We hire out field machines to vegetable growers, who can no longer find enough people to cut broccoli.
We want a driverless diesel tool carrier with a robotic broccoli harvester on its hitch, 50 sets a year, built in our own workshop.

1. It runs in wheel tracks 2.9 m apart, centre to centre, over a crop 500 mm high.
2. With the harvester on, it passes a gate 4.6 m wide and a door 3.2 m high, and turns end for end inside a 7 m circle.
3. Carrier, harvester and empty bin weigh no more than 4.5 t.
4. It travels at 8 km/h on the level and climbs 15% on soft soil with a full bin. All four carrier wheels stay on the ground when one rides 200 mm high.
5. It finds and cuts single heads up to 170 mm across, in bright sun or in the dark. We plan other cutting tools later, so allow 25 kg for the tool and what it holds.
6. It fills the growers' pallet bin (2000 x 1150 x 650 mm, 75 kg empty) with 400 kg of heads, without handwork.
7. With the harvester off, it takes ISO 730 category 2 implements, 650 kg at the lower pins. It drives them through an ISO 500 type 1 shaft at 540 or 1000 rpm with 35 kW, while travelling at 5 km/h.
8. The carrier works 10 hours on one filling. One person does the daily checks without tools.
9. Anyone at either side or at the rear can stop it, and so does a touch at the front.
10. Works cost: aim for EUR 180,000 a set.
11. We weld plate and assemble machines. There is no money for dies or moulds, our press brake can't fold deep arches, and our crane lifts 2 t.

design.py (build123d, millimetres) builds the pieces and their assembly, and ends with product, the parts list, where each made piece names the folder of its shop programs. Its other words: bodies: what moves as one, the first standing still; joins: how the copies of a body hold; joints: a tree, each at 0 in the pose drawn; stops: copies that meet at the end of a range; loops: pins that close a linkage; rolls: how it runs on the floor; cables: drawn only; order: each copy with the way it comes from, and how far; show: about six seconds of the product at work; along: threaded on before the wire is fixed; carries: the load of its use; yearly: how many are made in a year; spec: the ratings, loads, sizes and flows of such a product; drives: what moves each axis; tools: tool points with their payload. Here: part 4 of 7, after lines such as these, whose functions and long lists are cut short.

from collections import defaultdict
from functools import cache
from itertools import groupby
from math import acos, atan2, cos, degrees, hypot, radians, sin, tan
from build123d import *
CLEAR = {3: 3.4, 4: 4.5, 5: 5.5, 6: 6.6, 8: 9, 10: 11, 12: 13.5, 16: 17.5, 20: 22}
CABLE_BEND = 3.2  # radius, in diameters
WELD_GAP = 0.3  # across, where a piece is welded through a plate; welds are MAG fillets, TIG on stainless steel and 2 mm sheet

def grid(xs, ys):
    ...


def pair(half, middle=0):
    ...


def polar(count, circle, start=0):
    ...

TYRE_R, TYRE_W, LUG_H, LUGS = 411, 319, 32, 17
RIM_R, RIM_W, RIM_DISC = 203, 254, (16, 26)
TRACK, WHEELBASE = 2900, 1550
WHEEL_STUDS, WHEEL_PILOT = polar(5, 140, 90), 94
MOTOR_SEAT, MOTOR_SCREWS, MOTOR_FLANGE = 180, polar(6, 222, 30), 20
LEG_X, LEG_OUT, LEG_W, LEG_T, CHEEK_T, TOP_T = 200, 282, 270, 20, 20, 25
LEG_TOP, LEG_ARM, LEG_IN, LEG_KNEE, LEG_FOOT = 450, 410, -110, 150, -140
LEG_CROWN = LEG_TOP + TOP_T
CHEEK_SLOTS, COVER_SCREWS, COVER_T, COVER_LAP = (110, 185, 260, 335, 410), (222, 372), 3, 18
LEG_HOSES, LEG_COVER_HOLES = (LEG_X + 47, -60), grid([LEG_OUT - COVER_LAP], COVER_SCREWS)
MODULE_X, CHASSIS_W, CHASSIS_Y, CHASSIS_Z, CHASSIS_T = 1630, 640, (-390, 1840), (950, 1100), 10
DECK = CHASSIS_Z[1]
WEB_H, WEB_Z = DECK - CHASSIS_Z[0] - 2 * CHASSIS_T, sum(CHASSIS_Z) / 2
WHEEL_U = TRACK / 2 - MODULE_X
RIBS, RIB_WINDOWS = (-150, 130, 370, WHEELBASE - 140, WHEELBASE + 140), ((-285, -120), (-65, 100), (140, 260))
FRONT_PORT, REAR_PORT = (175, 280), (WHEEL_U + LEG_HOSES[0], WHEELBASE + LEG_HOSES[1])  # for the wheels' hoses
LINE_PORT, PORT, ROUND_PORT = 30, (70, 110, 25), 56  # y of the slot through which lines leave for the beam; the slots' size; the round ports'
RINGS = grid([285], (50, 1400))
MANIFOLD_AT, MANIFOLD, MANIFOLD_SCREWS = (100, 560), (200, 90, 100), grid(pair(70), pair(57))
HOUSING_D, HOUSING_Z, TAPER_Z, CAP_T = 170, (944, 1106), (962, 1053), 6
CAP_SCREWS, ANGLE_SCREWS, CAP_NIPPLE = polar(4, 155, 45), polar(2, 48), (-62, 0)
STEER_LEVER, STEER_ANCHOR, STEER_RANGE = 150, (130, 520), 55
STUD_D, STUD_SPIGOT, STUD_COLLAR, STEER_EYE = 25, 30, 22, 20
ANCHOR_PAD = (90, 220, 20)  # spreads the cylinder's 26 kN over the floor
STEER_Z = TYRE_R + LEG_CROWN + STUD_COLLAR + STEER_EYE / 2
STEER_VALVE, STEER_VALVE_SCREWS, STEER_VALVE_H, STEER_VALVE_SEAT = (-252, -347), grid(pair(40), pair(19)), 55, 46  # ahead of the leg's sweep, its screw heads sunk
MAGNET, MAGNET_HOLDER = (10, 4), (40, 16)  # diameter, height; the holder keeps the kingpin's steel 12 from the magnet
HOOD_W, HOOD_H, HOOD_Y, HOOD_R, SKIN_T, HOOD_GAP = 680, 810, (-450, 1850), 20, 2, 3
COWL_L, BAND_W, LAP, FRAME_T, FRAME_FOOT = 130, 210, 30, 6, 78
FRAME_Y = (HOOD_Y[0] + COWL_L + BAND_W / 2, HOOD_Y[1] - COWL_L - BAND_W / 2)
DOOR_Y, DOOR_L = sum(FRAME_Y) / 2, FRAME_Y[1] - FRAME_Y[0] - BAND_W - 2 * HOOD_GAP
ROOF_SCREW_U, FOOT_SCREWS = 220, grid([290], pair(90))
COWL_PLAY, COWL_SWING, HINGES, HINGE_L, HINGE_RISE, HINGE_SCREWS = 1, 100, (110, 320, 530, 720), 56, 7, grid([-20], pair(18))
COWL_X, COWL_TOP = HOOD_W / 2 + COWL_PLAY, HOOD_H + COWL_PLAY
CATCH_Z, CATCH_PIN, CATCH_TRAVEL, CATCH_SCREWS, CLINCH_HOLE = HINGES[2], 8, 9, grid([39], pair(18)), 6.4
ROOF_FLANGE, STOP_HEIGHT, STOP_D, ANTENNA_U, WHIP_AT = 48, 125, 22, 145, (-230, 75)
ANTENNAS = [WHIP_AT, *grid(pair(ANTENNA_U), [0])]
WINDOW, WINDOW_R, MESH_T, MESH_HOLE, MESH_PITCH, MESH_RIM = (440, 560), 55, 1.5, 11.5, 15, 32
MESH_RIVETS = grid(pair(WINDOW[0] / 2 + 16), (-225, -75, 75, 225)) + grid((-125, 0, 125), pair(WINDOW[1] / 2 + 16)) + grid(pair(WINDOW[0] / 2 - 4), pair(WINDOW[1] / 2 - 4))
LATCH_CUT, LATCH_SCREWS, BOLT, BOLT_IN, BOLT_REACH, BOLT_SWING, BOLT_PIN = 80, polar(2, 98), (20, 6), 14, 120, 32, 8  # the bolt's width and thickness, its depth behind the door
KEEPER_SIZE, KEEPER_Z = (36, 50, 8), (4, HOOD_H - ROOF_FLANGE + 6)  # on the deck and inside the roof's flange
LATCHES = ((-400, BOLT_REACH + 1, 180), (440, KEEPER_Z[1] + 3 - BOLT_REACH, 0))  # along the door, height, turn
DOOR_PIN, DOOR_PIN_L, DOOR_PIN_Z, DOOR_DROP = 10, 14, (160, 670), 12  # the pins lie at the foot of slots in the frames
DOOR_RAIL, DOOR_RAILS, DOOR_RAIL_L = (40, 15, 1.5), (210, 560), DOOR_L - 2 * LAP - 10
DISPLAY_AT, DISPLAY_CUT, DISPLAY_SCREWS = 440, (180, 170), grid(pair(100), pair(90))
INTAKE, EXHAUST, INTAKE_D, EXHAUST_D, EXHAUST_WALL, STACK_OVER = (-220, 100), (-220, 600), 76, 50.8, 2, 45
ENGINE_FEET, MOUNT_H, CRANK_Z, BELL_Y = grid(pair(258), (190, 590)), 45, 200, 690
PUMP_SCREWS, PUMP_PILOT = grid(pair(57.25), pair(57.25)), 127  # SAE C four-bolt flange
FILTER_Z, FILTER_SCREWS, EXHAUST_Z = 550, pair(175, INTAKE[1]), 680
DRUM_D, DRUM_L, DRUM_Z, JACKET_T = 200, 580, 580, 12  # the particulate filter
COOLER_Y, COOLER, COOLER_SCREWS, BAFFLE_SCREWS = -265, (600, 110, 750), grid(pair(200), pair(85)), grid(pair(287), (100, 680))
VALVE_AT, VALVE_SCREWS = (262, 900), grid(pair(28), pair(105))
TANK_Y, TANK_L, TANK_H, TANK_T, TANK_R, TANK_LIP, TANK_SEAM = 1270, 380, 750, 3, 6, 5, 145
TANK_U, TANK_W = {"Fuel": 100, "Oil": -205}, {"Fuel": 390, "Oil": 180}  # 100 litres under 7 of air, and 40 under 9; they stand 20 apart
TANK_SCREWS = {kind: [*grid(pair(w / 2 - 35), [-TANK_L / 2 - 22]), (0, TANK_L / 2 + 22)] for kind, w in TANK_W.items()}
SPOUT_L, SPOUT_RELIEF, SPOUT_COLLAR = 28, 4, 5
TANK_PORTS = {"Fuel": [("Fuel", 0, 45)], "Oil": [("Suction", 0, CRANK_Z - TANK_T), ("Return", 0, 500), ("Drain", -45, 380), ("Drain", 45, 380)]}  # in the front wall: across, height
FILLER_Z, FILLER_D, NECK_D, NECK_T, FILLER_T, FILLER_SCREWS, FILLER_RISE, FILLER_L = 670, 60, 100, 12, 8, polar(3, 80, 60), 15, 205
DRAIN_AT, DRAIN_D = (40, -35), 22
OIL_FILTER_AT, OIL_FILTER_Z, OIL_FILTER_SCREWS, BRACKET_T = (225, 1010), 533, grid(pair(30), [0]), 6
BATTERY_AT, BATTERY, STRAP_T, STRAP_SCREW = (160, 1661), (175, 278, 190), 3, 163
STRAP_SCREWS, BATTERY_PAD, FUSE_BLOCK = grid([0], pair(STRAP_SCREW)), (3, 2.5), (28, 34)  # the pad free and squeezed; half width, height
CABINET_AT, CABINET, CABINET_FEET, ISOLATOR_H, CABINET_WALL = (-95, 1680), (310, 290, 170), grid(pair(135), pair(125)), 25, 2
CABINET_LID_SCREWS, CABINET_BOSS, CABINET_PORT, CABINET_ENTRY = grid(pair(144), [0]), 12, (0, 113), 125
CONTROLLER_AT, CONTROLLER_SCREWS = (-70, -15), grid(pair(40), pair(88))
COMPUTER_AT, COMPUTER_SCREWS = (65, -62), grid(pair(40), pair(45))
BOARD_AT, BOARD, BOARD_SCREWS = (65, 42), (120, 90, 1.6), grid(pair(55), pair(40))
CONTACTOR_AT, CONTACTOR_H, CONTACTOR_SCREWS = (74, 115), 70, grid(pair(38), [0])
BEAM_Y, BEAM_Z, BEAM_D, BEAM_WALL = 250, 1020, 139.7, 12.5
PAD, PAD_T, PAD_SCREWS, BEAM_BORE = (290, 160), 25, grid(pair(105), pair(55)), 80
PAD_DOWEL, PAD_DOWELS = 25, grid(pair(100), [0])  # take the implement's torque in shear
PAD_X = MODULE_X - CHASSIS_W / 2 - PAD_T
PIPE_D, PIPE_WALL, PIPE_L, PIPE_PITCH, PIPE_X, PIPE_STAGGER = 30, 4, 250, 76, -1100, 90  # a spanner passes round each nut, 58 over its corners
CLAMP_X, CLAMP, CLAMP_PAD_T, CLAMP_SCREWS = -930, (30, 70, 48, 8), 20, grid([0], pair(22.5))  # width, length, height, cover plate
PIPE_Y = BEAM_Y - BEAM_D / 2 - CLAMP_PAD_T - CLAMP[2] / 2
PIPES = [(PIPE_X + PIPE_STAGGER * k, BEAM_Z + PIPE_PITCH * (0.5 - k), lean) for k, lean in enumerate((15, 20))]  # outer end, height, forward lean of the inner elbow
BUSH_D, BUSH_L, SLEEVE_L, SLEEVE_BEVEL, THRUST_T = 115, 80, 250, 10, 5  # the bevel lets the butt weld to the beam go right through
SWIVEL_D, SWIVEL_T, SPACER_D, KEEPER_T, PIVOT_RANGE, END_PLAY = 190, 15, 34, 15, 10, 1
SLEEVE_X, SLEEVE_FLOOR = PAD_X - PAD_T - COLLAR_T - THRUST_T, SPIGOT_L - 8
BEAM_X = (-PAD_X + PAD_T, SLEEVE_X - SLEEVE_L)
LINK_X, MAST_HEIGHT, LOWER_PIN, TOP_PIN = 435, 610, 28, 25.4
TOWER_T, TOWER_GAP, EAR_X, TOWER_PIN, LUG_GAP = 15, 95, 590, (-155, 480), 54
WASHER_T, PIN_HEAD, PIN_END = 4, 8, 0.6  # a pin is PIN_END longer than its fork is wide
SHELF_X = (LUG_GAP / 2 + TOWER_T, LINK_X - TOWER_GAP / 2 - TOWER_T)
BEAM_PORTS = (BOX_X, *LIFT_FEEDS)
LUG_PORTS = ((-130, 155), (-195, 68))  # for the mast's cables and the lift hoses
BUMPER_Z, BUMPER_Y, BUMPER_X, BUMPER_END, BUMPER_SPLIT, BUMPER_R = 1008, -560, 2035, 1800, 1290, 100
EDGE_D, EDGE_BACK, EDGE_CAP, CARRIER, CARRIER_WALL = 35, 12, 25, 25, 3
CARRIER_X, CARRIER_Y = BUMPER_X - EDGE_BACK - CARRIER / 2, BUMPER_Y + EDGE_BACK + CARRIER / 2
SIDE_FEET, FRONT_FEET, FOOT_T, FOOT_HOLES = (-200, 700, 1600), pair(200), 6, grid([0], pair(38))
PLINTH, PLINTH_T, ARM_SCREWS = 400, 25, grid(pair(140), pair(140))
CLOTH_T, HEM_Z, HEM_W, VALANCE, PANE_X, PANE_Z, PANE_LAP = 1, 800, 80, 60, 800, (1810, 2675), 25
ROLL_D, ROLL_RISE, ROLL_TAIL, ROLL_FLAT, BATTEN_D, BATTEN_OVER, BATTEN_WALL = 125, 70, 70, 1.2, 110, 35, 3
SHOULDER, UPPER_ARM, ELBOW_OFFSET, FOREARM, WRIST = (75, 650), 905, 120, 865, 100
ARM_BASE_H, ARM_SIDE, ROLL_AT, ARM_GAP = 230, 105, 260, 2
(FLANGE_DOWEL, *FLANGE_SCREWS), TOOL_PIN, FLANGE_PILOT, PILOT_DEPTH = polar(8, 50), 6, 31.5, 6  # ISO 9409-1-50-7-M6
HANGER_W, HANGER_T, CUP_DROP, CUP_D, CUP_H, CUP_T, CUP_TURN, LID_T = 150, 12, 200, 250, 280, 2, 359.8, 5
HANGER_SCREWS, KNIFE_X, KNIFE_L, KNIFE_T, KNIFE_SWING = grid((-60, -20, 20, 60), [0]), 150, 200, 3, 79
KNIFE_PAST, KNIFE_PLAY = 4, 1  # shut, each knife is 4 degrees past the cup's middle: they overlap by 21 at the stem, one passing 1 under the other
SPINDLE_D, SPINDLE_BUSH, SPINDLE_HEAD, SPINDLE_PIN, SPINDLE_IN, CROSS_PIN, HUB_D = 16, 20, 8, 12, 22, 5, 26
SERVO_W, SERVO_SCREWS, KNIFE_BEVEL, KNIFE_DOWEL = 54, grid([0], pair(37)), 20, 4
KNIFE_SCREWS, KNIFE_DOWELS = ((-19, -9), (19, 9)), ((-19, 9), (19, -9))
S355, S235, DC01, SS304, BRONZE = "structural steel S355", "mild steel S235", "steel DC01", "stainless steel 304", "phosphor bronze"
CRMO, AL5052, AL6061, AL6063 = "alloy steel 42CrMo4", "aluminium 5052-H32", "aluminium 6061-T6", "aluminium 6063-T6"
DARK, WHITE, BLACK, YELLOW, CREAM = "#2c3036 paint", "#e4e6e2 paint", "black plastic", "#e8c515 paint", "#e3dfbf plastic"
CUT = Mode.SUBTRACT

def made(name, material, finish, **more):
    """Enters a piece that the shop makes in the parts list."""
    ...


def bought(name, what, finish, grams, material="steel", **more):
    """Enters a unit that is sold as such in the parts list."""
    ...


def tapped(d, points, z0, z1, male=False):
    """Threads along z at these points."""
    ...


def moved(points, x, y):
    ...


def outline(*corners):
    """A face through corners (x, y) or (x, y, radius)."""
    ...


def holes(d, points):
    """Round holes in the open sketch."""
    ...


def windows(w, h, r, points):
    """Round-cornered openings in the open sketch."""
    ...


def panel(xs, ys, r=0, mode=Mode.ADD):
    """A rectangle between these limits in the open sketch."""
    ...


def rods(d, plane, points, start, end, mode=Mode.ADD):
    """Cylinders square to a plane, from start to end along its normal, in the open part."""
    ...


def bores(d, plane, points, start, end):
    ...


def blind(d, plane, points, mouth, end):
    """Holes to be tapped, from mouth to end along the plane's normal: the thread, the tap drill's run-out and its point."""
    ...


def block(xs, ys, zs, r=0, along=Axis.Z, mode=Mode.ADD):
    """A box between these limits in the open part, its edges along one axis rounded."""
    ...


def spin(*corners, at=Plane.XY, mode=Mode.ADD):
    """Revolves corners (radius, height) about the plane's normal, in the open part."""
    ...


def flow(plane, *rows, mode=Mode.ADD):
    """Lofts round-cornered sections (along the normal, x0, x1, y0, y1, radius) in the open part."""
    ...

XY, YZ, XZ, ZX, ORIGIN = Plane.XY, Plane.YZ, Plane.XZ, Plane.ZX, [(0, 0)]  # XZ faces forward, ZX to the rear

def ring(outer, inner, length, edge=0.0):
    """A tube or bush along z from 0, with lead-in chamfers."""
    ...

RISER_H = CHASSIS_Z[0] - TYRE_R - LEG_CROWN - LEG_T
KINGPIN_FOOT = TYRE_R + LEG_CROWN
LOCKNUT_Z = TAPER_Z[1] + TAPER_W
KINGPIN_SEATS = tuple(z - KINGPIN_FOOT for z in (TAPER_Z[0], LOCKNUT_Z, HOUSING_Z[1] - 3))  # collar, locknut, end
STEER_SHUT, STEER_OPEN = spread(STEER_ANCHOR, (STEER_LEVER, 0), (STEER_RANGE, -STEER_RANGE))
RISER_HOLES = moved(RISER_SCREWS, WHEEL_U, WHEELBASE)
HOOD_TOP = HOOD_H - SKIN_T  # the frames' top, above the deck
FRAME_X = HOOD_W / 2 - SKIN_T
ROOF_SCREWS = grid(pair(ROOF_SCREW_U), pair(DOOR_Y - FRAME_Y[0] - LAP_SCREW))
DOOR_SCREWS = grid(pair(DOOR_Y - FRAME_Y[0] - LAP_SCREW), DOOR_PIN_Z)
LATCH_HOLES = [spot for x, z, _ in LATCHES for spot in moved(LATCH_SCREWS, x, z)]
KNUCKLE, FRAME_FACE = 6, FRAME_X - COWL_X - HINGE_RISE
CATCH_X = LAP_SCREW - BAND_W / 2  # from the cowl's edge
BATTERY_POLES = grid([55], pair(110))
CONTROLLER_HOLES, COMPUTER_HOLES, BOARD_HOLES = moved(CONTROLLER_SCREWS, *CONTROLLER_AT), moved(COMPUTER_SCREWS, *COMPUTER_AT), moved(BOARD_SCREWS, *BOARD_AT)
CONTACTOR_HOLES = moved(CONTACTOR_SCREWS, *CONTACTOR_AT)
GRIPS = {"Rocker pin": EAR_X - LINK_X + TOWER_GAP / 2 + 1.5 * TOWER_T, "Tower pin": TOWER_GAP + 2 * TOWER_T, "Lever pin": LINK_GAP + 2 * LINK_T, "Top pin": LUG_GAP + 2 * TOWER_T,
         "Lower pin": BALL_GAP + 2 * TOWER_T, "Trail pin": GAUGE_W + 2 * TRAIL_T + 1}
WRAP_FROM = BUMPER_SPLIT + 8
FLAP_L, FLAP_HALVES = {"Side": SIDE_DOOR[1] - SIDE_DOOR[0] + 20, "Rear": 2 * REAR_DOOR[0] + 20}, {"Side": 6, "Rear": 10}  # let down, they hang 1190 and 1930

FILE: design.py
@made("Side batten", "PVC", BLACK)
def make_side_batten():
    return ring(BATTEN_D, BATTEN_D - 2 * BATTEN_WALL, FLAP_L["Side"] + 2 * BATTEN_OVER)


@made("Rear batten", "PVC", BLACK)
def make_rear_batten():
    return ring(BATTEN_D, BATTEN_D - 2 * BATTEN_WALL, FLAP_L["Rear"] + 2 * BATTEN_OVER)


@bought("Flap strap", "webbing strap 25 with side-release buckle", "#d8d8d4 plastic", 40, "fabric")
def make_flap_strap():
    r, drop, buckle = ROLL_D / 2 + CLOTH_T, 104, 140
    out = r + 2
    with BuildPart() as part:
        with BuildSketch():
            add(outline((-r, buckle), (-r, drop), (r, r * r / drop + 2, r), (r, -r, r), (0, -r), (0, -out), (out, -out, out), (out, out * r / drop + 2, out), (2 - r, drop + 2), (2 - r, 112), (8 - r, 112), (8 - r, buckle)))
        extrude(amount=12.5, both=True)
    return part.part


@bought("Turn button", "tarpaulin turn button with M6 stud", "#8a8068 paint", 18, "brass", threads=tapped(6, ORIGIN, -12, -24, male=True))
def make_turn_button():
    with BuildPart() as part:
        spin((0, -24), (3, -24), (3, 0), (13, 0), (13, 2), (6, 4), (0, 4))
        block(pair(3), pair(11), (3, 12), 2.5)
    return part.part


# ---------------------------------------------------------------- Arm: bought complete. Each link's z is the axis that turns it

ARM = "six-axis servo robot arm, payload 25 kg, reach 1853, mass 210 kg, IP67, with cycloidal reducers, brakes and absolute encoders"
LARGE_DRIVE, SMALL_DRIVE = (85, 62, 52, 190, 14, 28), (30, 22, 20, 58, 8, 12)  # reducer's radius and length, servo's radius and end, output's thickness, bore


def drive_case(r, length, servo, end, _, bore):
    """Reducer ring, servo, brake and encoder, behind the joint's face at z = 0."""
    with BuildPart() as part:
        spin((0.7 * r + 0.05, 0), (r, 0), (r, -length), (servo, -length), (servo, -0.85 * end), (0.7 * servo, -0.85 * end), (0.7 * servo, -end), (0, -end), (0, -0.8 * length - 0.1),
             (0.8 * r + 0.1, -0.8 * length - 0.1), (0.8 * r + 0.1, -0.5 * length + 0.1), (0.7 * r + 0.05, -0.5 * length + 0.1))
        bores(bore, XY, ORIGIN, -end, 0)
    return part.part


def drive_output(r, length, _, __, plate, bore):
    with BuildPart() as part:
        spin((0, ARM_GAP + plate), (0.7 * r, ARM_GAP + plate), (0.7 * r, -0.5 * length), (0.8 * r, -0.5 * length), (0.8 * r, -0.8 * length), (0, -0.8 * length))
        bores(bore, XY, ORIGIN, -length, ARM_GAP + plate)
    return part.part


def case_room(drive, at):
    r, length, servo, end = drive[:4]
    spin((0, 0), (r, 0), (r, -length), (servo + 3, -length), (servo + 3, -end - 3), (0, -end - 3), at=at, mode=CUT)


def output_room(drive, at):
    bores(1.4 * drive[0], at, ORIGIN, ARM_GAP, ARM_GAP + drive[4])


@bought("Large servo", ARM, "#1c1d20 paint", 13000)
def make_large_servo():
    return drive_case(*LARGE_DRIVE)


@bought("Large output", ARM, "steel", 5000)
def make_large_output():
    return drive_output(*LARGE_DRIVE)


@bought("Small servo", ARM, "#1c1d20 paint", 560)
def make_small_servo():
    return drive_case(*SMALL_DRIVE)


@bought("Small output", ARM, "steel", 290)
def make_small_output():
    return drive_output(*SMALL_DRIVE)


# Each joint's face in the link before it, with z toward the link that it turns
FORK_GAP, WRIST_FACE = 46, WRIST - 20
J1_FACE = XY.offset(ARM_BASE_H)
J2_FACE = Plane((SHOULDER[0], ARM_SIDE, SHOULDER[1] - ARM_BASE_H), (0, 0, 1), (0, 1, 0))
J3_FACE = Plane((UPPER_ARM, 0, ARM_GAP), (1, 0, 0), (0, 0, -1))
J4_FACE = Plane((ROLL_AT, ELBOW_OFFSET, ARM_SIDE + ARM_GAP), (0, 1, 0), (1, 0, 0))
J5_FACE = Plane((0, -FORK_GAP, FOREARM - ROLL_AT), (0, 0, 1), (0, 1, 0))
J6_FACE = Plane((WRIST_FACE, 0, FORK_GAP), (0, 1, 0), (1, 0, 0))
ARM_WAYS = (  # the harness in each link, from the hollow shaft before it to the next servo: its diameter and corners
    (18, (195, 0, 100), (LARGE_DRIVE[2], 0, 100)),
    (16, (0, 0, 0), (0, 0, 150), (SHOULDER[0], -20, 280), (SHOULDER[0], -20, SHOULDER[1] - ARM_BASE_H - LARGE_DRIVE[2])),
    (14, (0, 0, 0), (0, 0, 84), (UPPER_ARM - LARGE_DRIVE[2], 0, 84)),
    (12, (0, 0, 0), (0, 0, ARM_SIDE), (ROLL_AT - 36, 20, ARM_SIDE), (ROLL_AT - 36, ELBOW_OFFSET - SMALL_DRIVE[2], ARM_SIDE)),
    (8, (0, 0, 0), (0, 0, 300), (0, -82, 430), (0, -82, FOREARM - ROLL_AT - SMALL_DRIVE[2])),
    (6, (0, 0, 0), (0, 0, FORK_GAP), (WRIST_FACE - SMALL_DRIVE[3], 0, FORK_GAP)),
)


def cable_way(link):
    """The cored passage for the harness, in the open part."""
    d, *corners = ARM_WAYS[link]
    with BuildLine() as way:
        FilletPolyline(*corners, radius=CABLE_BEND * d) if len(corners) > 2 else Line(*corners)
    add(Solid.sweep(Face(Wire.make_circle(0.75 * d, Plane(corners[0], z_dir=Vector(corners[1]) - corners[0]))), way.wire()), mode=CUT)


@bought("Arm base", ARM, "#3a3c40 paint", 50000, "cast iron")
def make_arm_base():
    with BuildPart() as part:
        block(pair(171), pair(171), (0, 24), 30)
        spin((0, 20), (160, 20), (148, 70, 40), (145, ARM_BASE_H), (0, ARM_BASE_H))
        block((100, 205), pair(75), (35, 170), 12)
        case_room(LARGE_DRIVE, J1_FACE)
        cable_way(0)
        bores(CLEAR[16], XY, ARM_SCREWS, 0, 24)
    return part.part


@bought("Arm turret", ARM, YELLOW, 38000, "aluminium")
def make_arm_turret():
    x, z = SHOULDER[0], SHOULDER[1] - ARM_BASE_H
    with BuildPart() as part:
        spin((0, ARM_GAP), (148, ARM_GAP), (148, 55, 15), (0, 75))
        flow(XY, (40, -118, 118, -122, 98, 85), (160, -105, 150, -165, 98, 65), (290, -70, 195, -205, 98, 55), (z, x - 135, x + 135, -225, 98, 50))
        spin((0, 0), (148, 0, 10), (148, -300, 25), (120, -345, 20), (0, -352), at=J2_FACE)
        bores(16, J2_FACE, polar(6, 200), -360, -338)
        output_room(LARGE_DRIVE, XY)
        case_room(LARGE_DRIVE, J2_FACE)
        cable_way(1)
    return part.part


@bought("Upper arm", ARM, YELLOW, 25000, "aluminium")
def make_upper_arm():
    with BuildPart() as part:
        spin((0, ARM_GAP), (140, ARM_GAP, 8), (140, 120, 30), (0, 135))
        spin((0, ARM_GAP), (118, ARM_GAP, 8), (118, 185, 35), (0, 205), at=XY.shift_origin((UPPER_ARM, 0, 0)))
        flow(YZ, (20, -128, 128, 8, 116, 35), (250, -100, 100, 14, 140, 45), (500, -86, 86, 18, 160, 48), (720, -94, 94, 14, 172, 48), (UPPER_ARM - 15, -108, 108, 8, 178, 42))
        flow(YZ, (150, -40, 40, 45, 105, 22), (450, -52, 52, 45, 128, 28), (UPPER_ARM - 140, -50, 50, 45, 140, 28), mode=CUT)
        output_room(LARGE_DRIVE, XY)
        case_room(LARGE_DRIVE, J3_FACE)
        cable_way(2)
    return part.part


@bought("Arm elbow", ARM, YELLOW, 22000, "aluminium")
def make_arm_elbow():
    y, z = ELBOW_OFFSET, ARM_SIDE + ARM_GAP
    with BuildPart() as part:
        spin((0, ARM_GAP), (116, ARM_GAP, 8), (116, 2 * z + 14, 35), (0, 2 * z + 26))
        flow(YZ, (-215, y - 55, y + 62, z - 62, z + 62, 40), (-170, y - 95, y + 92, z - 92, z + 92, 45), (0, y - 150, y + 108, z - 98, z + 102, 45), (150, y - 125, y + 104, z - 97, z + 100, 55),
             (ROLL_AT, y - 96, y + 96, z - 96, z + 96, 80))
        output_room(LARGE_DRIVE, XY)
        case_room(SMALL_DRIVE, J4_FACE)
        cable_way(3)
    return part.part


@bought("Forearm", ARM, YELLOW, 15000, "aluminium")
def make_forearm():
    wrist = FOREARM - ROLL_AT
    with BuildPart() as part:
        flow(XY, (ARM_GAP, -94, 94, -94, 94, 78), (130, -86, 86, -92, 90, 52), (330, -68, 68, -100, 80, 34), (wrist - 120, -60, 60, -110, 76, 24), (wrist, -56, 56, -112, 74, 20))
        spin((0, -68), (58, -68, 10), (58, 122, 10), (0, 122), at=J5_FACE)
        block(pair(100), pair(FORK_GAP), (wrist - 125, wrist + 100), 12, Axis.X, CUT)
        output_room(SMALL_DRIVE, XY)
        case_room(SMALL_DRIVE, J5_FACE)
        cable_way(4)
    return part.part


@bought("Arm wrist", ARM, YELLOW, 3500, "aluminium")
def make_arm_wrist():
    with BuildPart() as part:
        spin((0, ARM_GAP), (56, ARM_GAP, 6), (56, 2 * FORK_GAP - ARM_GAP, 6), (0, 2 * FORK_GAP - ARM_GAP))
        spin((0, 0), (37, 0, 3), (41, -WRIST_FACE), (0, -WRIST_FACE), at=J6_FACE)
        output_room(SMALL_DRIVE, XY)
        case_room(SMALL_DRIVE, J6_FACE)
        cable_way(5)
    return part.part


FLANGE_FACE = WRIST - WRIST_FACE


@bought("Arm flange", ARM, "steel", 290, threads=tapped(6, FLANGE_SCREWS, FLANGE_FACE, ARM_GAP + 0.5))
def make_arm_flange():
    with BuildPart() as part:
        rods(63, XY, ORIGIN, ARM_GAP, FLANGE_FACE)
        output_room(SMALL_DRIVE, XY)
        bores(6, XY, FLANGE_SCREWS, ARM_GAP, FLANGE_FACE)
        bores(TOOL_PIN, XY, [FLANGE_DOWEL], FLANGE_FACE - 9, FLANGE_FACE)
        bores(FLANGE_PILOT, XY, ORIGIN, FLANGE_FACE - PILOT_DEPTH, FLANGE_FACE)
    return part.part


# ---------------------------------------------------------------- Cutter

KNIFE_SPOTS, PILOT_SEAT = grid(pair(KNIFE_X), [0]), 24
TOOL_DOWEL, *TOOL_SCREWS = [(-y, x) for x, y in (FLANGE_DOWEL, *FLANGE_SCREWS)]  # the flange's x points up


@made("Cup hanger", AL6061, WHITE)
def make_cup_hanger():
    side = HANGER_W / 2
    with BuildPart() as part:
        with BuildSketch():
            add(outline((-side, -CUP_DROP), (side, -CUP_DROP), (side, -25, 20), (32, 48, 25), (-32, 48, 25), (-side, -25, 20)))
            holes(PILOT_SEAT, ORIGIN)
            holes(TOOL_PIN, [TOOL_DOWEL])
            holes(CLEAR[6], TOOL_SCREWS)
            holes(28, grid(pair(48), [-150]))
            windows(12, 30, 5, grid(pair(54), [-90]))
        extrude(amount=HANGER_T / 2, both=True)
        blind(6, XZ, HANGER_SCREWS, CUP_DROP, CUP_DROP - 14)
    return part.part


@made("Tool pilot", SS304, "stainless steel")
def make_tool_pilot():
    seat, pilot, end = PILOT_SEAT / 2 + 0.025, FLANGE_PILOT / 2 - 0.015, PILOT_DEPTH - 1
    with BuildPart() as part:
        spin((9, 1 - HANGER_T), (seat - 0.5, 1 - HANGER_T), (seat, 1.5 - HANGER_T), (seat, 0), (pilot, 0), (pilot, end - 0.8), (pilot - 0.8, end), (9, end))
    return part.part


@made("Cup lid", SS304, "#7c8490 paint")
def make_cup_lid():
    with BuildPart() as part:
        with BuildSketch():
            Circle(CUP_D / 2 + 4)
            RectangleRounded(2 * KNIFE_X + SERVO_W + 8, 100, 10)
            holes(HUB_D + 2, KNIFE_SPOTS)
            holes(5, [spot for knife in KNIFE_SPOTS for spot in moved(SERVO_SCREWS, *knife)])
            holes(CLEAR[6], HANGER_SCREWS)
        extrude(amount=LID_T / 2, both=True)
    return part.part


@made("Cup", SS304, "#7c8490 paint")
def make_cup():
    with BuildPart() as part:
        with BuildSketch(XZ):
            panel((CUP_D / 2 - CUP_T, CUP_D / 2), (0, CUP_H))
        revolve(axis=Axis.Z, revolution_arc=CUP_TURN)
    return part.part


@made("Cup rim", SS304, "#7c8490 paint")
def make_cup_rim():
    with BuildPart() as part:
        with BuildSketch():
            Circle(CUP_D / 2 + 6)
            SlotOverall(2 * KNIFE_X + 44, 44)
            holes(CUP_D - 2 * CUP_T - 6, ORIGIN)
            holes(SPINDLE_BUSH, KNIFE_SPOTS)
        extrude(amount=LID_T / 2, both=True)
    return part.part


@made("Spindle bush", BRONZE, "bronze")
def make_spindle_bush():
    r, bore = SPINDLE_BUSH / 2 + 0.03, SPINDLE_D / 2 + 0.06
    with BuildPart() as part:
        spin((bore, -2), (13, -2), (13, 0), (r, 0), (r, 9.5), (r - 0.5, 10), (bore, 10))
    return part.part


SPINDLE_DROP = 3  # of its head under the rim: the bush's flange and end play
SPINDLE_L = CUP_H + LID_T + SPINDLE_DROP - 4  # from its head to 4 under the lid


@made("Knife spindle", SS304, "stainless steel")
def make_knife_spindle():
    with BuildPart() as part:
        rods(SPINDLE_D, XY, ORIGIN, 2 - SPINDLE_HEAD, SPINDLE_L)
        bores(CROSS_PIN, YZ, [(0, SPINDLE_L - SPINDLE_PIN)], -SPINDLE_D, SPINDLE_D)
    return part.part


KNIFE_BOSSES = {"Knife boss": SPINDLE_HEAD, "Deep knife boss": SPINDLE_HEAD + KNIFE_T + KNIFE_PLAY}


def knife_boss(piece):
    with BuildPart() as part:
        with BuildSketch():
            RectangleRounded(56, 36, 8)
            holes(SPINDLE_D + WELD_GAP, ORIGIN)
            holes(5, KNIFE_SCREWS)
            holes(KNIFE_DOWEL, KNIFE_DOWELS)
        extrude(amount=KNIFE_BOSSES[piece] / 2, both=True)
    return part.part


@made("Knife boss", SS304, "stainless steel")
def make_knife_boss():
    return knife_boss("Knife boss")


@made("Deep knife boss", SS304, "stainless steel")
def make_deep_knife_boss():
    return knife_boss("Deep knife boss")


KNIFE_EDGE = ((50, 0), (KNIFE_L, 0))  # shut, the edges cross over 100


@made("Knife", "stainless steel 420", "stainless steel")
def make_knife():
    (start, edge), _ = KNIFE_EDGE
    with BuildPart() as part:
        with BuildSketch():
            add(outline((-30, 18, 10), (-30, -22, 10), (70, -62, 40), (KNIFE_L - 25, -55, 30), (KNIFE_L, edge), (start, edge), (28, 18, 8)))
            holes(CLEAR[5], KNIFE_SCREWS)
            holes(KNIFE_DOWEL, KNIFE_DOWELS)
        extrude(amount=KNIFE_T)
        with BuildSketch(YZ.offset(start)):
            add(outline((edge, 0), (edge, KNIFE_T), (edge - KNIFE_T / tan(radians(KNIFE_BEVEL)), KNIFE_T)))
        extrude(amount=KNIFE_L, mode=CUT)
    return part.part


KNIFE_DRIVE = "sealed gear servo 24 V 100 W, 25 N m, 33 rpm, with encoder and hollow hub"


@bought("Knife servo", KNIFE_DRIVE, BLACK, 900, "aluminium")
def make_knife_servo():
    with BuildPart() as part:
        block(pair(SERVO_W / 2), pair(46), (0, 5), 5)
        block(pair(SERVO_W / 2), pair(SERVO_W / 2), (0, 108), 6)
        spin((0, 0), (HUB_D / 2 + 0.05, 0), (HUB_D / 2 + 0.05, 9.9), (18, 9.9), (18, 20.1), (0, 20.1), mode=CUT)
        bores(CLEAR[5], XY, SERVO_SCREWS, 0, 5)
    return part.part


@bought("Knife hub", KNIFE_DRIVE, "steel", 100)
def make_knife_hub():
    floor = -LID_T - 4
    with BuildPart() as part:
        spin((SPINDLE_D / 2 + 0.02, floor - SPINDLE_IN), (HUB_D / 2, floor - SPINDLE_IN), (HUB_D / 2, 10), (17, 10), (17, 20), (0, 20), (0, floor), (SPINDLE_D / 2 + 0.02, floor))
        bores(CROSS_PIN, YZ, [(0, floor - SPINDLE_PIN)], -HUB_D, HUB_D)
    return part.part


# ---------------------------------------------------------------- Where each copy goes, what it is joined to, and in what order

PLACES, BODIES, JOINS, JOINTS, LOOPS, STOPS, DRIVES, WHEELS = defaultdict(list), {"frame": []}, [], [], [], [], [], []
UP, DOWN, LEFT, RIGHT, AHEAD, BEHIND = (0, 0, 1), (0, 0, -1), (1, 0, 0), (-1, 0, 0), (0, -1, 0), (0, 1, 0)
SIDES = {1: "left", -1: "right"}


def facing(normal, x, y, z, x_dir=None):
    return Plane(origin=(x, y, z), x_dir=x_dir, z_dir=normal).location


def lengthwise(x, y, z):
    """The place of a plate that stands along the robot: its x runs to the rear, its y up."""
    return facing(LEFT, x, y, z, BEHIND)


def crosswise(x, y, z):
    """The place of a plate that faces forward, its y up."""
    return facing(AHEAD, x, y, z, LEFT)


def rearward(x, y, z):
    return facing(BEHIND, x, y, z, RIGHT)


def over(place, points, z=0.0, turned=False):
    """Places at these points of a piece, z above its plane, looking along its normal or against it."""
    return [place * Pos(x, y, z) * Rot(180 * turned, 0, 0) for x, y in points]


def numbers(vector):
    return [round(v, 4) + 0.0 for v in vector]


class Bench:
    """Steps of assembly in a frame of their own. With hand -1 all is laid out as its mirror image in x."""

    def __init__(self, body, frame=Location(), hand=1, steps=None):
        self.body, self.frame, self.hand, self.steps = body, frame, hand, [] if steps is None else steps

    def view(self, frame=None, hand=None, body=None):
        """The same steps, continued in another frame, hand or body."""
        return Bench(body or self.body, frame or self.frame, hand or self.hand, self.steps)

    def aside(self, body=None):
        """A new bench for a group that is built apart."""
        return Bench(body or self.body, self.frame, self.hand)

    def mirrored(self, v):
        return Vector(self.hand * v.X, v.Y, v.Z)

    def point(self, x, y, z):
        return numbers(self.mirrored((self.frame * Pos(x, y, z)).position))

    def way(self, direction):
        return numbers(self.mirrored((self.frame * Pos(*Vector(direction).normalized())).position - self.frame.position))

    def at(self, *points):
        """Corners of a cable's way that are fast to this body."""
        return [(self.body, Vector(self.point(*p))) for p in points]

    def copy(self, piece, place, even="y", body=None):
        """One more copy; even names the piece's own axis along which it is symmetric."""
        plane = Plane(self.frame * place)
        x, z = (self.mirrored(v) * (self.hand if even == axis else 1) for v, axis in ((plane.x_dir, "x"), (plane.z_dir, "z")))
        PLACES[piece].append(Plane(self.mirrored(plane.origin), x, z).location)
        name = f"{piece}-{len(PLACES[piece])}"
        BODIES.setdefault(body or self.body, []).append(name)
        return name

    def step(self, names, way, travel, **more):
        self.steps.append({"put": list(names), "from": self.way(way), "travel": travel, **more})

    def join(self, name, **joins):
        JOINS.extend([name, other, how] for how, others in joins.items() for other in ([others] if isinstance(others, str) else others))

    def put(self, piece, place, way=None, travel=300, even="y", body=None, **joins):
        """Brings a piece in from way, or along its own z."""
        name = self.copy(piece, place, even, body)
        self.step([name], way or Plane(place).z_dir, travel)
        self.join(name, **joins)
        return name

    def plate(self, piece, place, way=None, travel=300, **joins):
        return self.put(piece, place, way, travel, "z", **joins)

    def each(self, piece, places, travel=60, body=None):
        """Screws, nuts and the like that go in side by side."""
        names = [self.copy(piece, place, body=body) for place in places]
        self.step(names, Plane(places[0]).z_dir, travel)
        return names

    def follow(self, names, *moves):
        """A step of several straight moves, listed from the place outward."""
        self.steps.append({"put": list(names), "path": [numbers(Vector(self.way(move)) * Vector(move).length) for move in moves]})

    def take(self, group, name, way, travel, lift=0):
        """lift: how far the group drops into its place at the end."""
        self.steps.append({"group": name, "steps": group.steps})
        if lift:
            self.follow([f"@{name}"], (0, 0, lift), Vector(way) * travel)
        else:
            self.step([f"@{name}"], way, travel)

    def joint(self, name, on, at, axis, span=None, kind="hinge", **more):
        JOINTS.append({"name": name, "type": kind, "on": on, "moves": name, "at": self.point(*at), "axis": numbers(Vector(axis).normalized()), **({"range": list(span)} if span else {}), **more})

    def retain(self, end, body=None):
        """The washer and screw on a pin's end."""
        self.put("Pin washer", end, travel=40, body=body)
        self.each("Bolt M10x20", [end * Pos(0, 0, WASHER_T)], 40, body)

    def pin(self, piece, head, body=None):
        """A pin with its head at this place and its shank along z."""
        name = self.put(piece, head, -Plane(head).z_dir, GRIPS[piece] + 20, body=body)
        self.retain(head * Pos(0, 0, GRIPS[piece] + PIN_END), body)
        return name


def drive(joint, by, rated, peak, speed, brake=True):
    """A cylinder's brake is its load-holding valve."""
    DRIVES.append({"joint": joint, "by": list(by), "rated": rated, "peak": peak, "speed": speed, "brake": brake})


def cylinder(bench, kind, name, anchor, pin, axis, lever, shut, stretched, way):
    """A hydraulic cylinder from an anchor on the bench's body to a pin on the lever's."""
    run = Vector(pin) - Vector(anchor)
    parts = [bench.copy(f"{kind} {part}", facing(axis, *spot, run), "z", f"{name} {part}") for part, spot in (("barrel", anchor), ("rod", pin))]
    pipes = [bench.copy("Lift pipe", facing(axis, *anchor, run), "z", f"{name} barrel")] if kind == "Lift" else []
    bench.step(parts + pipes, way, 700)
    bench.join(parts[0], weld=pipes)
    bench.joint(f"{name} barrel", bench.body, anchor, axis)
    bench.joint(f"{name} rod", f"{name} barrel", pin, bench.way(run), (round(shut - run.length, 2), round(stretched - run.length, 2)), "slide")
    LOOPS.append({"between": [f"{name} rod", lever], "at": bench.point(*pin), "axis": list(axis)})
    return parts


def build_leg(body, s, y, name, steered):
    leg = Bench(body, Pos(s * TRACK / 2, y, TYRE_R) * Rot(0, 0, 90 - 90 * s))
    plate = leg.plate("Leg plate", lengthwise(LEG_X + LEG_T / 2, 0, 0))
    cheeks = [leg.plate("Leg cheek", crosswise(0, k * (LEG_W + CHEEK_T) / 2, 0), (0, k, 0), weld=plate) for k in (1, -1)]
    top = leg.plate("Leg top", Pos(0, 0, LEG_TOP + TOP_T / 2), weld=[plate, *cheeks])
    crown = Pos(0, 0, LEG_CROWN)
    if steered:
        leg.put("Kingpin", crown, weld=top)
        leg.put("Steering stud", crown * Pos(STEER_LEVER, 0, 0), weld=top)
    else:
        riser = leg.put("Riser tube", crown, weld=top)
        leg.plate("Riser flange", crown * Pos(0, 0, RISER_H + LEG_T / 2), weld=riser)
    hub, wheel = lengthwise(0, 0, 0), f"{name} wheel"
    motor = [leg.copy("Hub motor case", hub), leg.copy("Hub motor shaft", hub, body=wheel)]
    leg.step(motor, RIGHT, 500)
    leg.each("Cap screw M16x40", over(hub, MOTOR_SCREWS, LEG_X - MOTOR_FLANGE, True), 200)
    leg.put("Leg cover", Pos(), LEFT)
    for k in (1, -1):
        leg.each("Bolt M8x16", [facing((0, k, 0), x, k * (LEG_W / 2 + CHEEK_T + COVER_T), z) for x, z in LEG_COVER_HOLES])
    rim, tyre = leg.copy("Rim", hub, body=wheel), leg.copy("Tyre", hub * Rot(0, 90 - 90 * s, 0), body=wheel)
    leg.step([rim, tyre], RIGHT, 500)
    leg.each("Nut M16", over(hub, WHEEL_STUDS, RIM_DISC[0], True), 200, wheel)
    leg.joint(wheel, body, (0, 0, 0), LEFT)
    drive(wheel, motor, 1500, 2300, 390)
    WHEELS.append([wheel, tyre])
    return leg


def build_chassis(module):
    t, edge = CHASSIS_T / 2, (CHASSIS_W - CHASSIS_T) / 2
    floor = module.plate("Chassis floor", Pos(0, 0, CHASSIS_Z[0] + t))
    outer = module.plate("Outer side", lengthwise(edge, 0, WEB_Z), UP, weld=floor)
    inner = module.plate("Inner side", lengthwise(-edge, 0, WEB_Z), UP, weld=floor)
    ends = [module.plate("Chassis end", crosswise(0, y, WEB_Z), UP, weld=[floor, outer, inner]) for y in (CHASSIS_Y[0] + t, CHASSIS_Y[1] - t)]
    for y in RIBS:
        module.plate("Chassis rib", crosswise(0, y, WEB_Z), UP, weld=[floor, outer, inner])
    pad = module.plate("Anchor pad", Pos(WHEEL_U + STEER_ANCHOR[0], STEER_ANCHOR[1], CHASSIS_Z[0] + CHASSIS_T + ANCHOR_PAD[2] / 2), weld=floor)
    deck = module.plate("Chassis deck", Pos(0, 0, DECK - t), weld=[outer, inner, *ends])
    housing = module.put("Kingpin housing", Pos(WHEEL_U, 0, HOUSING_Z[0]), weld=[floor, deck])
    module.put("Steering stud", facing(DOWN, WHEEL_U + STEER_ANCHOR[0], STEER_ANCHOR[1], CHASSIS_Z[0]), weld=[floor, pad])
    seat = module.plate("Beam pad", lengthwise(-(CHASSIS_W + PAD_T) / 2, BEAM_Y, BEAM_Z), RIGHT, weld=[inner, floor, deck])
    bay = module.view(Pos(module.hand * MODULE_X, DOOR_Y, DECK), 1)
    keepers = [bay.plate("Latch keeper", Rot(0, 0, turn) * Pos(FRAME_X, LATCHES[0][0], KEEPER_Z[0]), weld=deck) for turn in (0, 180)]
    for place in over(facing(RIGHT, -CHASSIS_W / 2, BEAM_Y, BEAM_Z, BEHIND), PAD_DOWELS):
        module.put(f"Dowel {PAD_DOWEL}x{2 * PAD_T}", place, travel=60, press=seat)
    for u, y in RINGS:
        module.put("Lashing ring", facing(DOWN, u, y, CHASSIS_Z[0], LEFT), weld=floor)
    for u, y in (FRONT_PORT, REAR_PORT):
        module.put("Port grommet", facing(DOWN, u, y, CHASSIS_Z[0], LEFT), travel=30, press=floor)
    module.put("Port grommet", facing(RIGHT, -CHASSIS_W / 2, LINE_PORT, WEB_Z, UP), travel=30, press=inner)
    module.put("Round grommet", Pos(*CABINET_AT, DECK) * Pos(*CABINET_PORT), press=deck)
    return housing, keepers

def fit_legs(module, s, housing):
    """Kingpin bearings, steering cylinder and both legs."""
    side, axis = SIDES[s], Pos(WHEEL_U, 0, 0)
    steer, kingpin = f"{side} steering", f"Kingpin-{len(PLACES['Kingpin']) + 1}"
    module.joint(steer, module.body, (WHEEL_U, 0, TAPER_Z[0]), UP, (-STEER_RANGE, STEER_RANGE))

    def bearing(place, way):
        cone, cup = module.copy("Bearing cone", place, body=steer), module.copy("Bearing cup", place)
        module.step([cone, cup], way, 120)
        module.join(cup, press=housing)
        return cone

    module.join(bearing(axis * Pos(0, 0, TAPER_Z[0]), DOWN), press=kingpin)
    module.put("Kingpin seal", axis * Pos(0, 0, HOUSING_Z[0] + 2), DOWN, press=housing)
    anchor, pin = (WHEEL_U + STEER_ANCHOR[0], STEER_ANCHOR[1], STEER_Z), (WHEEL_U + STEER_LEVER, 0, STEER_Z)
    drive(steer, cylinder(module, "Steering", steer, anchor, pin, UP, steer, STEER_SHUT, STEER_OPEN, DOWN), 1300, 2600, 25)  # at 210 bar, pulling at full lock and straight ahead
    module.retain(facing(DOWN, *anchor) * Pos(0, 0, STEER_EYE / 2 + 0.2))
    valve = facing(DOWN, *STEER_VALVE, CHASSIS_Z[0], LEFT)
    module.put("Steering valve", valve)
    module.each("Cap screw M8x55", over(valve, STEER_VALVE_SCREWS, STEER_VALVE_SEAT), 90)
    module.take(build_leg(steer, s, 0, f"{side} front", True), f"{side} front leg", DOWN, 400)
    module.retain(Pos(*pin) * Pos(0, 0, STEER_EYE / 2 + 0.2), steer)
    bearing(axis * facing(DOWN, 0, 0, LOCKNUT_Z), UP)
    module.put("Locknut", axis * Pos(0, 0, LOCKNUT_Z), body=steer)
    end = axis * Pos(0, 0, KINGPIN_FOOT + KINGPIN_SEATS[2])
    holder = module.put("Magnet holder", end, body=steer, press=kingpin)
    module.put("Magnet {}x{}".format(*MAGNET), end * Pos(0, 0, -MAGNET[1]), body=steer, glue=holder)  # magnetised across its diameter
    cap = axis * Pos(0, 0, HOUSING_Z[1] + CAP_T / 2)
    module.plate("Kingpin cap", cap)
    module.each("Cap screw M6x16", over(cap, CAP_SCREWS, CAP_T / 2))
    module.each("Grease nipple", over(cap, [CAP_NIPPLE], CAP_T / 2))
    module.put("Angle sensor", cap * Pos(0, 0, CAP_T / 2))
    module.each("Cap screw M5x12", over(cap, ANGLE_SCREWS, CAP_T / 2 + 6))
    module.take(build_leg(module.body, s, WHEELBASE, f"{side} rear", False), f"{side} rear leg", DOWN, 300)
    floor = Pos(0, 0, CHASSIS_Z[0] + CHASSIS_T)
    module.each("Bolt M20x30", over(floor, RISER_HOLES), 200)
    module.put("Manifold", floor * Pos(*MANIFOLD_AT, 0))
    module.each("Bolt M10x25", over(floor * Pos(*MANIFOLD_AT, 0), MANIFOLD_SCREWS, -CHASSIS_T, True))


def fit_tank(deck, kind, side):
    tank, base, fittings = deck.aside(), Pos(TANK_U[kind], TANK_Y, TANK_T), []
    floor = tank.plate(f"{kind} tank base", base * Pos(0, 0, -TANK_T / 2))
    front = tank.put(f"{kind} tank front", base, even="x", weld=floor)
    back = tank.put(f"{kind} tank back", base * Rot(0, 0, 180), BEHIND, even="x", weld=[floor, front])
    lid = tank.plate(f"{kind} tank lid", base * Pos(0, 0, TANK_H + TANK_T / 2), weld=[front, back])
    tank.put("Drain plug", base * facing(DOWN, *DRAIN_AT, -TANK_T), weld=floor)
    for port, u, z in TANK_PORTS[kind]:
        seat = base * crosswise(u, -TANK_L / 2, z)
        tank.put(f"{port} spout", seat, weld=front)
        fittings.append((f"{port} cock" if port in ("Fuel", "Suction") else f"{port} hose end", seat * Pos(0, 0, SPOUT_L)))
    necks = [("Fuel vent" if kind == "Fuel" else "Breather", lid, base * Pos(0, 0, TANK_H + TANK_T))]
    if kind == "Fuel":
        necks.append(("Fuel filler", front, base * crosswise(0, -TANK_L / 2, FILLER_Z) * Rot(0, 0, FILLER_RISE)))
        tank.plate("Filter bracket", Pos(*OIL_FILTER_AT, OIL_FILTER_Z + BRACKET_T / 2), AHEAD, weld=front)
    for _, wall, seat in necks:
        tank.plate("Tank neck", seat * Pos(0, 0, NECK_T / 2), weld=wall)
    deck.take(tank, f"{side} {kind.lower()} tank", UP, 800)
    deck.each("Bolt M10x16", over(base, TANK_SCREWS[kind]), 80)
    if kind == "Fuel":
        deck.put("Return filter", Pos(*OIL_FILTER_AT, OIL_FILTER_Z), LEFT)
        deck.each("Bolt M8x20", over(Pos(*OIL_FILTER_AT, OIL_FILTER_Z + BRACKET_T), OIL_FILTER_SCREWS))
    for cover, _, seat in necks:
        deck.put(cover, seat * Pos(0, 0, NECK_T), travel=60)
        deck.each("Cap screw M5x16", over(seat, FILLER_SCREWS, NECK_T + FILLER_T))
    for piece, seat in fittings:
        deck.put(piece, seat, travel=30, even="x")


def fit_cabinet(deck, s):
    box = Pos(s * CABINET_AT[0], CABINET_AT[1], ISOLATOR_H)
    deck.each("Isolator", over(box, CABINET_FEET, -ISOLATOR_H))
    cabinet, mirrored = deck.put("Cabinet", box), deck.view(Pos(MODULE_X, 0, DECK) * Pos(*CABINET_AT, ISOLATOR_H), s)
    mirrored.put("Loom grommet", Pos(*CABINET_PORT, CABINET_WALL), press=cabinet)
    mirrored.put(f"{SIDES[s].title()} entry plate", crosswise(0, -CABINET[1] / 2, CABINET_ENTRY), travel=20, press=cabinet)
    deck.each("Nylon nut M8", over(box, CABINET_FEET, CABINET_WALL), 200)
    deck.put("Vehicle controller", box * Pos(*CONTROLLER_AT, CABINET_BOSS))
    deck.each("Cap screw M5x12", over(box, CONTROLLER_HOLES, CABINET_BOSS + 4), 200)
    deck.put("Contactor pair", box * Pos(*CONTACTOR_AT, CABINET_BOSS))
    deck.each("Cap screw M5x12", over(box, CONTACTOR_HOLES, CABINET_BOSS + 4), 200)
    if s > 0:
        deck.put("Navigation computer", box * Pos(*COMPUTER_AT, CABINET_BOSS))
        deck.each("Cap screw M5x12", over(box, COMPUTER_HOLES, CABINET_BOSS + 4), 200)
        deck.put("Stop board", box * Pos(*BOARD_AT, CABINET_BOSS))
        deck.each("Cap screw M3x8", over(box, BOARD_HOLES, CABINET_BOSS + BOARD[2]), 200)
    deck.put("Cabinet lid", box * Pos(0, 0, CABINET[2]))
    deck.each("Cap screw M5x12", over(box, CABINET_LID_SCREWS, CABINET[2] + CABINET_WALL))


def fit_engine_bay(bay, deck, s):
    """bay is the same in both modules; deck is mirrored with the chassis."""
    bay.each("Engine mount", over(Pos(), ENGINE_FEET))
    bay.put("Engine", Pos(), travel=500)
    bay.step([bay.copy("Exhaust jacket", Pos(0, EXHAUST[1], DRUM_Z))], UP, 100, in_place="tied")
    bay.each("Nylon nut M10", over(Pos(), ENGINE_FEET, MOUNT_H + 12))
    bell = rearward(0, BELL_Y, CRANK_Z)
    bay.put("Travel pumps" if s > 0 else "PTO pumps", bell)
    bay.each("Cap screw M12x40", over(bell, PUMP_SCREWS, 20))
    bay.put("Air filter", Pos(*INTAKE, FILTER_Z))
    bay.each("Bolt M8x20", over(Pos(), grid([INTAKE[0]], FILTER_SCREWS), FILTER_Z + 6))
    deck.put("Valve block", Pos(*VALVE_AT, 0))
    deck.each("Cap screw M8x20", over(Pos(*VALVE_AT, 10), VALVE_SCREWS))
    for kind in TANK_U:
        fit_tank(deck, kind, SIDES[s])
    deck.plate("Battery tray", Pos(*BATTERY_AT, CHASSIS_T / 2))
    battery = deck.put("Battery", Pos(*BATTERY_AT, 0))
    holder = deck.aside()
    strap = holder.put("Battery strap", Pos(*BATTERY_AT, CHASSIS_T))
    holder.put("Battery pad", Pos(*BATTERY_AT, BATTERY[2] + BATTERY_PAD[1] - BATTERY_PAD[0]), DOWN, glue=strap)
    deck.take(holder, f"{SIDES[s]} battery strap", UP, 300)
    deck.each("Bolt M8x25", over(Pos(*BATTERY_AT, CHASSIS_T + STRAP_T), STRAP_SCREWS))
    deck.put("Fuse block", Pos(*BATTERY_AT, BATTERY[2]) * Pos(*BATTERY_POLES[0]), clamp=battery)
    fit_cabinet(bay, s)


def fit_frame(deck, y, way, name, halves, antennas=False):
    frame = deck.aside()
    outer = frame.put(halves[0], Pos(0, y, 0))
    inner = frame.put(halves[1], Pos(0, y, 0) * Rot(0, 0, 180), RIGHT, weld=outer)
    seat = lengthwise(FRAME_X, y, STOP_HEIGHT)
    frame.put("Stop collar", seat)
    frame.put("Stop button", seat * Pos(0, 0, 2))
    frame.each("Panel nut", over(seat, ORIGIN, -FRAME_T, True))
    if antennas:
        top = Pos(0, y, HOOD_TOP)
        frame.put("Whip antenna", top * Pos(*WHIP_AT, 0))
        frame.each("Antenna", over(top, ANTENNAS[1:]))
        frame.each("Panel nut", over(top, ANTENNAS, -FRAME_T, True))
    deck.take(frame, name, way, 500)
    deck.each("Bolt M8x16", over(Pos(0, y, FRAME_T), [(k * u, v) for k in (1, -1) for u, v in FOOT_SCREWS]))
    return outer, inner


def fit_cowl(bay, name, face_piece, k, frame):
    """In a frame at the cowl's outer face, with y into the hood. It swings on hinges on side k; on the other a plunger holds it to this half of the frame."""
    cowl, front = bay.aside(name), face_piece == "Front face"
    outside, catch = crosswise(0, 0, 0), facing((-k, 0, 0), -k * COWL_X, COWL_L, CATCH_Z, AHEAD)
    face = cowl.plate(face_piece, crosswise(0, SKIN_T / 2, 0))
    pieces = ("Front cowl left", "Front cowl right") if front else ("Rear cowl right", "Rear cowl left")
    halves = {1: cowl.put(pieces[0], Pos(0, SKIN_T, 0), BEHIND, weld=face)}
    halves[-1] = cowl.put(pieces[1], Pos(0, SKIN_T, 0), BEHIND, weld=[face, halves[1]])
    hinges = [facing((0, 0, k), k * (COWL_X + HINGE_RISE), COWL_L, z, AHEAD) for z in HINGES]
    for place in hinges:
        leaf, base = cowl.copy("Hinge leaf", place), cowl.copy("Hinge base", place, body=bay.body)
        cowl.step([leaf, base], (k, 0, 0), 40)
        cowl.join(leaf, weld=halves[k])
    for place in over(catch, CATCH_SCREWS, -SKIN_T, True):
        cowl.put("Clinch nut M5", place, travel=20, press=halves[-k])
    if front:
        cowl.put("Mesh", crosswise(0, SKIN_T + MESH_T, HOOD_H / 2), BEHIND)
        cowl.each(f"Rivet 4x{SKIN_T + MESH_T}", over(outside * Pos(0, HOOD_H / 2), MESH_RIVETS))
    if face_piece == "Display face":
        cowl.put("Display", crosswise(0, SKIN_T, DISPLAY_AT), BEHIND)
        cowl.each("Button screw M5x10", over(outside * Pos(0, DISPLAY_AT), DISPLAY_SCREWS))
    bay.take(cowl, name, AHEAD, 300)
    bay.each("Button screw M5x10", [place * rearward(x, -KNUCKLE - 0.2, z) for place in hinges for x, z in HINGE_SCREWS], 30)
    case, plunger = bay.copy("Cowl catch", catch, body=name), bay.copy("Catch plunger", catch, body=f"{name} catch")
    bay.step([case, plunger], (-k, 0, 0), 30)
    bay.each("Button screw M5x8", over(catch, CATCH_SCREWS, 3), 30, name)
    bay.joint(name, bay.body, hinges[0].position, (0, 0, k), (0, COWL_SWING), after={f"{name} catch": CATCH_TRAVEL}, holds_by=[plunger, frame])
    bay.joint(f"{name} catch", name, (catch * Pos(CATCH_X, 0)).position, bay.way((-k, 0, 0)), (0, CATCH_TRAVEL), "slide", holds_by=[case, plunger])
    STOPS.append({"joint": name, "at": COWL_SWING, "between": [leaf, base]})


def fit_door(wall, name, keeper):
    """In a frame with x outward. The door hangs on four pins; with both paddles pulled it comes straight off."""
    door, sheet = wall.aside(name), lengthwise(HOOD_W / 2, 0, 0)
    skin = door.plate("Door", sheet * Pos(0, 0, -SKIN_T / 2))
    for z in DOOR_RAILS:
        door.put("Door rail", facing(BEHIND, FRAME_X - DOOR_RAIL[1] / 2, -DOOR_RAIL_L / 2, z, UP), RIGHT, glue=skin)
    door.step([door.copy("Door pin", place) for place in over(sheet, DOOR_SCREWS, -SKIN_T)], RIGHT, 30)
    door.each("Button screw M5x8", over(sheet, DOOR_SCREWS))
    latches, tilt = [], 40
    for (x, z, turn), which in zip(LATCHES, ("lower", "upper")):
        seat, bolt = sheet * Pos(x, z) * Rot(0, 0, turn), f"{name} {which} latch"
        unit, edge = [door.copy("Door latch", seat), door.copy("Latch bolt", seat, body=bolt)], Plane(seat * Pos(0, 52))
        door.step(unit, -Plane(seat * Rot(-tilt, 0, 0)).y_dir, 150, turn={"at": door.point(*edge.origin), "axis": door.way(edge.x_dir), "angle": -tilt})
        latches.append((bolt, seat, unit))
    door.each("Button screw M5x8", over(sheet, LATCH_HOLES, -SKIN_T, True))
    wall.take(door, name, LEFT, 150, DOOR_DROP)
    wall.joint(name, wall.body, (FRAME_X, 0, HOOD_H / 2), wall.way(LEFT), (0, 2 * DOOR_PIN_L), "slide", comes_out=True, after={bolt: BOLT_SWING for bolt, *_ in latches}, holds_by=[latches[0][2][1], keeper])
    for bolt, seat, unit in latches:
        wall.joint(bolt, name, seat.position, wall.way(LEFT), (0, BOLT_SWING), holds_by=unit)


def fit_hood(bay, deck, s, keepers):
    side = SIDES[s]
    front = fit_frame(deck, FRAME_Y[0], AHEAD, f"{side} front frame", ("Outer frame", f"{side.title()} hinge frame"))
    rear = fit_frame(deck, FRAME_Y[1], BEHIND, f"{side} rear frame", ("Outer antenna frame", "Inner antenna frame") if s > 0 else ("Outer hinge frame", "Inner frame"), s > 0)
    pack, core = bay.aside(), crosswise(0, COOLER_Y - COOLER[1] / 2, 0)
    pack.put("Cooler", Pos(0, COOLER_Y, 0))
    pack.follow([pack.copy("Baffle", core * Pos(0, 0, SKIN_T / 2))], (0, -20, 0), (0, 0, 50), (0, -150, 0))
    pack.each("Button screw M6x12", over(core, BAFFLE_SCREWS, SKIN_T))
    bay.take(pack, f"{side} cooler", AHEAD, 400)
    for u, y in COOLER_SCREWS:
        bay.follow([bay.copy("Bolt M8x16", Pos(u, COOLER_Y + y, 8))], (0, 0, 45), (0, 1.6 * y, 0), (2 * u, 0, 0))
    roof, walls = bay.aside(), [Pos(0, DOOR_Y, 0) * Rot(0, 0, turn) for turn in (0, 180)]
    sheet = roof.put("Roof", walls[0])
    for wall, which, keeper in zip(walls, ("outer", "inner")[::s], keepers):
        fit_door(bay.view(bay.frame * wall), f"{side} {which} door", keeper)
        roof.plate("Latch keeper", wall * Pos(FRAME_X, LATCHES[1][0], KEEPER_Z[1]) * Rot(180, 0, 0), DOWN, weld=sheet)
    bay.take(roof, f"{side} roof", UP, 300)
    bay.each("Button screw M6x8", over(Pos(0, DOOR_Y, HOOD_H), ROOF_SCREWS))
    bay.put("Intake boot", Pos(*INTAKE, HOOD_H), travel=100, press=sheet)
    stack = Pos(*INTAKE, HOOD_H + STACK_OVER)
    cleaner = [bay.copy(f"Precleaner {part}", stack) for part in ("bowl", "lid")]
    bay.step(cleaner, UP, 100)
    bay.join(cleaner[0], clamp=f"Air filter-{len(PLACES['Air filter'])}")
    bay.put("Tail pipe", Pos(*EXHAUST, EXHAUST_Z) * Rot(0, 0, -90))
    bay.follow([bay.copy("Cap screw M8x16", facing(RIGHT, EXHAUST[0] - EXHAUST_D / 2 - 16, EXHAUST[1], EXHAUST_Z + 25))], (-25, 0, 0), (0, 0, 78), (0, 1500, 0))
    fit_cowl(bay.view(bay.frame * Pos(0, HOOD_Y[0], 0)), f"{side} front cowl", "Front face", -s, front[0])
    fit_cowl(bay.view(bay.frame * Pos(0, HOOD_Y[1], 0) * Rot(0, 0, 180)), f"{side} rear cowl", "Display face" if s > 0 else "Rear face", -s, rear[1])


def fit_wrap(module, s):
    world = module.view(Location())
    bumper, corner = world.aside(), Pos(CARRIER_X, CARRIER_Y, BUMPER_Z)
    carrier = bumper.plate("Wrap carrier", corner)
    seats = {"Front stub": [crosswise(MODULE_X + u, CHASSIS_Y[0], BUMPER_Z) for u in FRONT_FEET], "Side stub": [lengthwise(MODULE_X + CHASSIS_W / 2, y, BUMPER_Z) for y in SIDE_FEET]}
    for piece, seat in ((piece, seat) for piece in seats for seat in seats[piece]):
        stub = bumper.put(piece, seat * Pos(0, 0, FOOT_T), UP, weld=carrier)
        bumper.plate("Bumper foot", seat * Pos(0, 0, FOOT_T / 2), UP, weld=stub)
    edge = bumper.plate("Wrap edge", corner, (1, -1, 0), glue=carrier)
    for end, way in ((Pos(WRAP_FROM + EDGE_CAP / 2, CARRIER_Y, BUMPER_Z), AHEAD), (Pos(CARRIER_X, BUMPER_END - EDGE_CAP / 2, BUMPER_Z) * Rot(0, 0, 90), LEFT)):
        bumper.plate("Edge cap", end, way, glue=edge)
    world.take(bumper, f"{SIDES[s]} bumper", (1, -1, 0), 300)
    for row in seats.values():
        world.each("Bolt M8x16", [place for seat in row for place in over(seat, FOOT_HOLES, FOOT_T)], 30)


def build_module(s, body):
    module = Bench(body, Pos(MODULE_X, 0, 0), s)
    housing, keepers = build_chassis(module)
    fit_legs(module, s, housing)
    bay, deck = module.view(Pos(s * MODULE_X, 0, DECK), 1), module.view(Pos(MODULE_X, 0, DECK))
    fit_engine_bay(bay, deck, s)
    fit_hood(bay, deck, s, keepers)
    fit_wrap(module, s)
    return module


def on_beam(x):
    return lengthwise(x, BEAM_Y, BEAM_Z)


def build_beam():
    beam = Bench("frame")
    tube = beam.put("Beam tube", on_beam(BEAM_X[0]))
    for s in SIDES:
        half = beam.view(hand=s)
        lug = half.plate("Mast lug", on_beam((LUG_GAP + TOWER_T) / 2), travel=1400, weld=tube)
        tower = half.plate("Tower", on_beam(LINK_X - (TOWER_GAP + TOWER_T) / 2), travel=1000, weld=tube)
        half.plate("Box plate", BOX_PLATE, weld=[lug, tower])
        half.plate("Tower", on_beam(LINK_X + (TOWER_GAP + TOWER_T) / 2), travel=1000, weld=tube)
        half.plate("Ear", on_beam(EAR_X), travel=1000, weld=tube)
        for port in over(on_beam(SHELF_X[0]), LUG_PORTS):
            half.put("Round grommet", port * Rot(0, 0, 90), travel=30, press=lug)
    for x in BEAM_PORTS:
        beam.put("Beam grommet", crosswise(x, BEAM_Y - BEAM_D / 2, BEAM_Z), travel=30, press=tube)
    beam.plate("Clamp pad", crosswise(CLAMP_X, BEAM_Y - (BEAM_D + CLAMP_PAD_T) / 2, BEAM_Z), weld=tube)
    beam.plate("Beam flange", on_beam(PAD_T / 2 - PAD_X), RIGHT, weld=tube)
    mouth = facing(RIGHT, SLEEVE_X, BEAM_Y, BEAM_Z, UP)
    sleeve = beam.put("Pivot sleeve", mouth, LEFT, weld=tube)
    beam.plate("Swivel flange", on_beam(SLEEVE_X - SWIVEL_T / 2), weld=sleeve)
    for depth in (SLEEVE_FLOOR - BUSH_L, 0):
        beam.put("Pivot bush", mouth * Pos(0, 0, depth), LEFT, press=sleeve)
    beam.each("Grease nipple", [mouth * lengthwise(BEAM_D / 2, 0, SLEEVE_FLOOR / 2)])
    return beam


def elbows(x, z, lean):
    """The places of a pipe's two elbows: the outer one points down to the pump's hose, the inner one up to the motor's."""
    return facing(RIGHT, x, PIPE_Y, z, DOWN), facing(LEFT, x + PIPE_L, PIPE_Y, z, Vector(UP).rotate(Axis.X, lean))


def fit_pipes(line):
    for which, (x, z, lean) in zip(("upper", "lower"), PIPES):
        run, seat = line.aside(), crosswise(CLAMP_X, PIPE_Y + CLAMP[2] / 2, z)
        pipe = run.put("PTO pipe", lengthwise(x, PIPE_Y, z))
        run.put("Pipe clamp", seat, LEFT, clamp=pipe)
        for place in elbows(x, z, lean):
            run.put("Pipe elbow", place, travel=40, crimp=pipe)  # its cutting ring
        line.take(run, f"{which} pipe", AHEAD, 100)
        line.each("Bolt M10x70", over(seat, CLAMP_SCREWS, sum(CLAMP[2:])), 90)
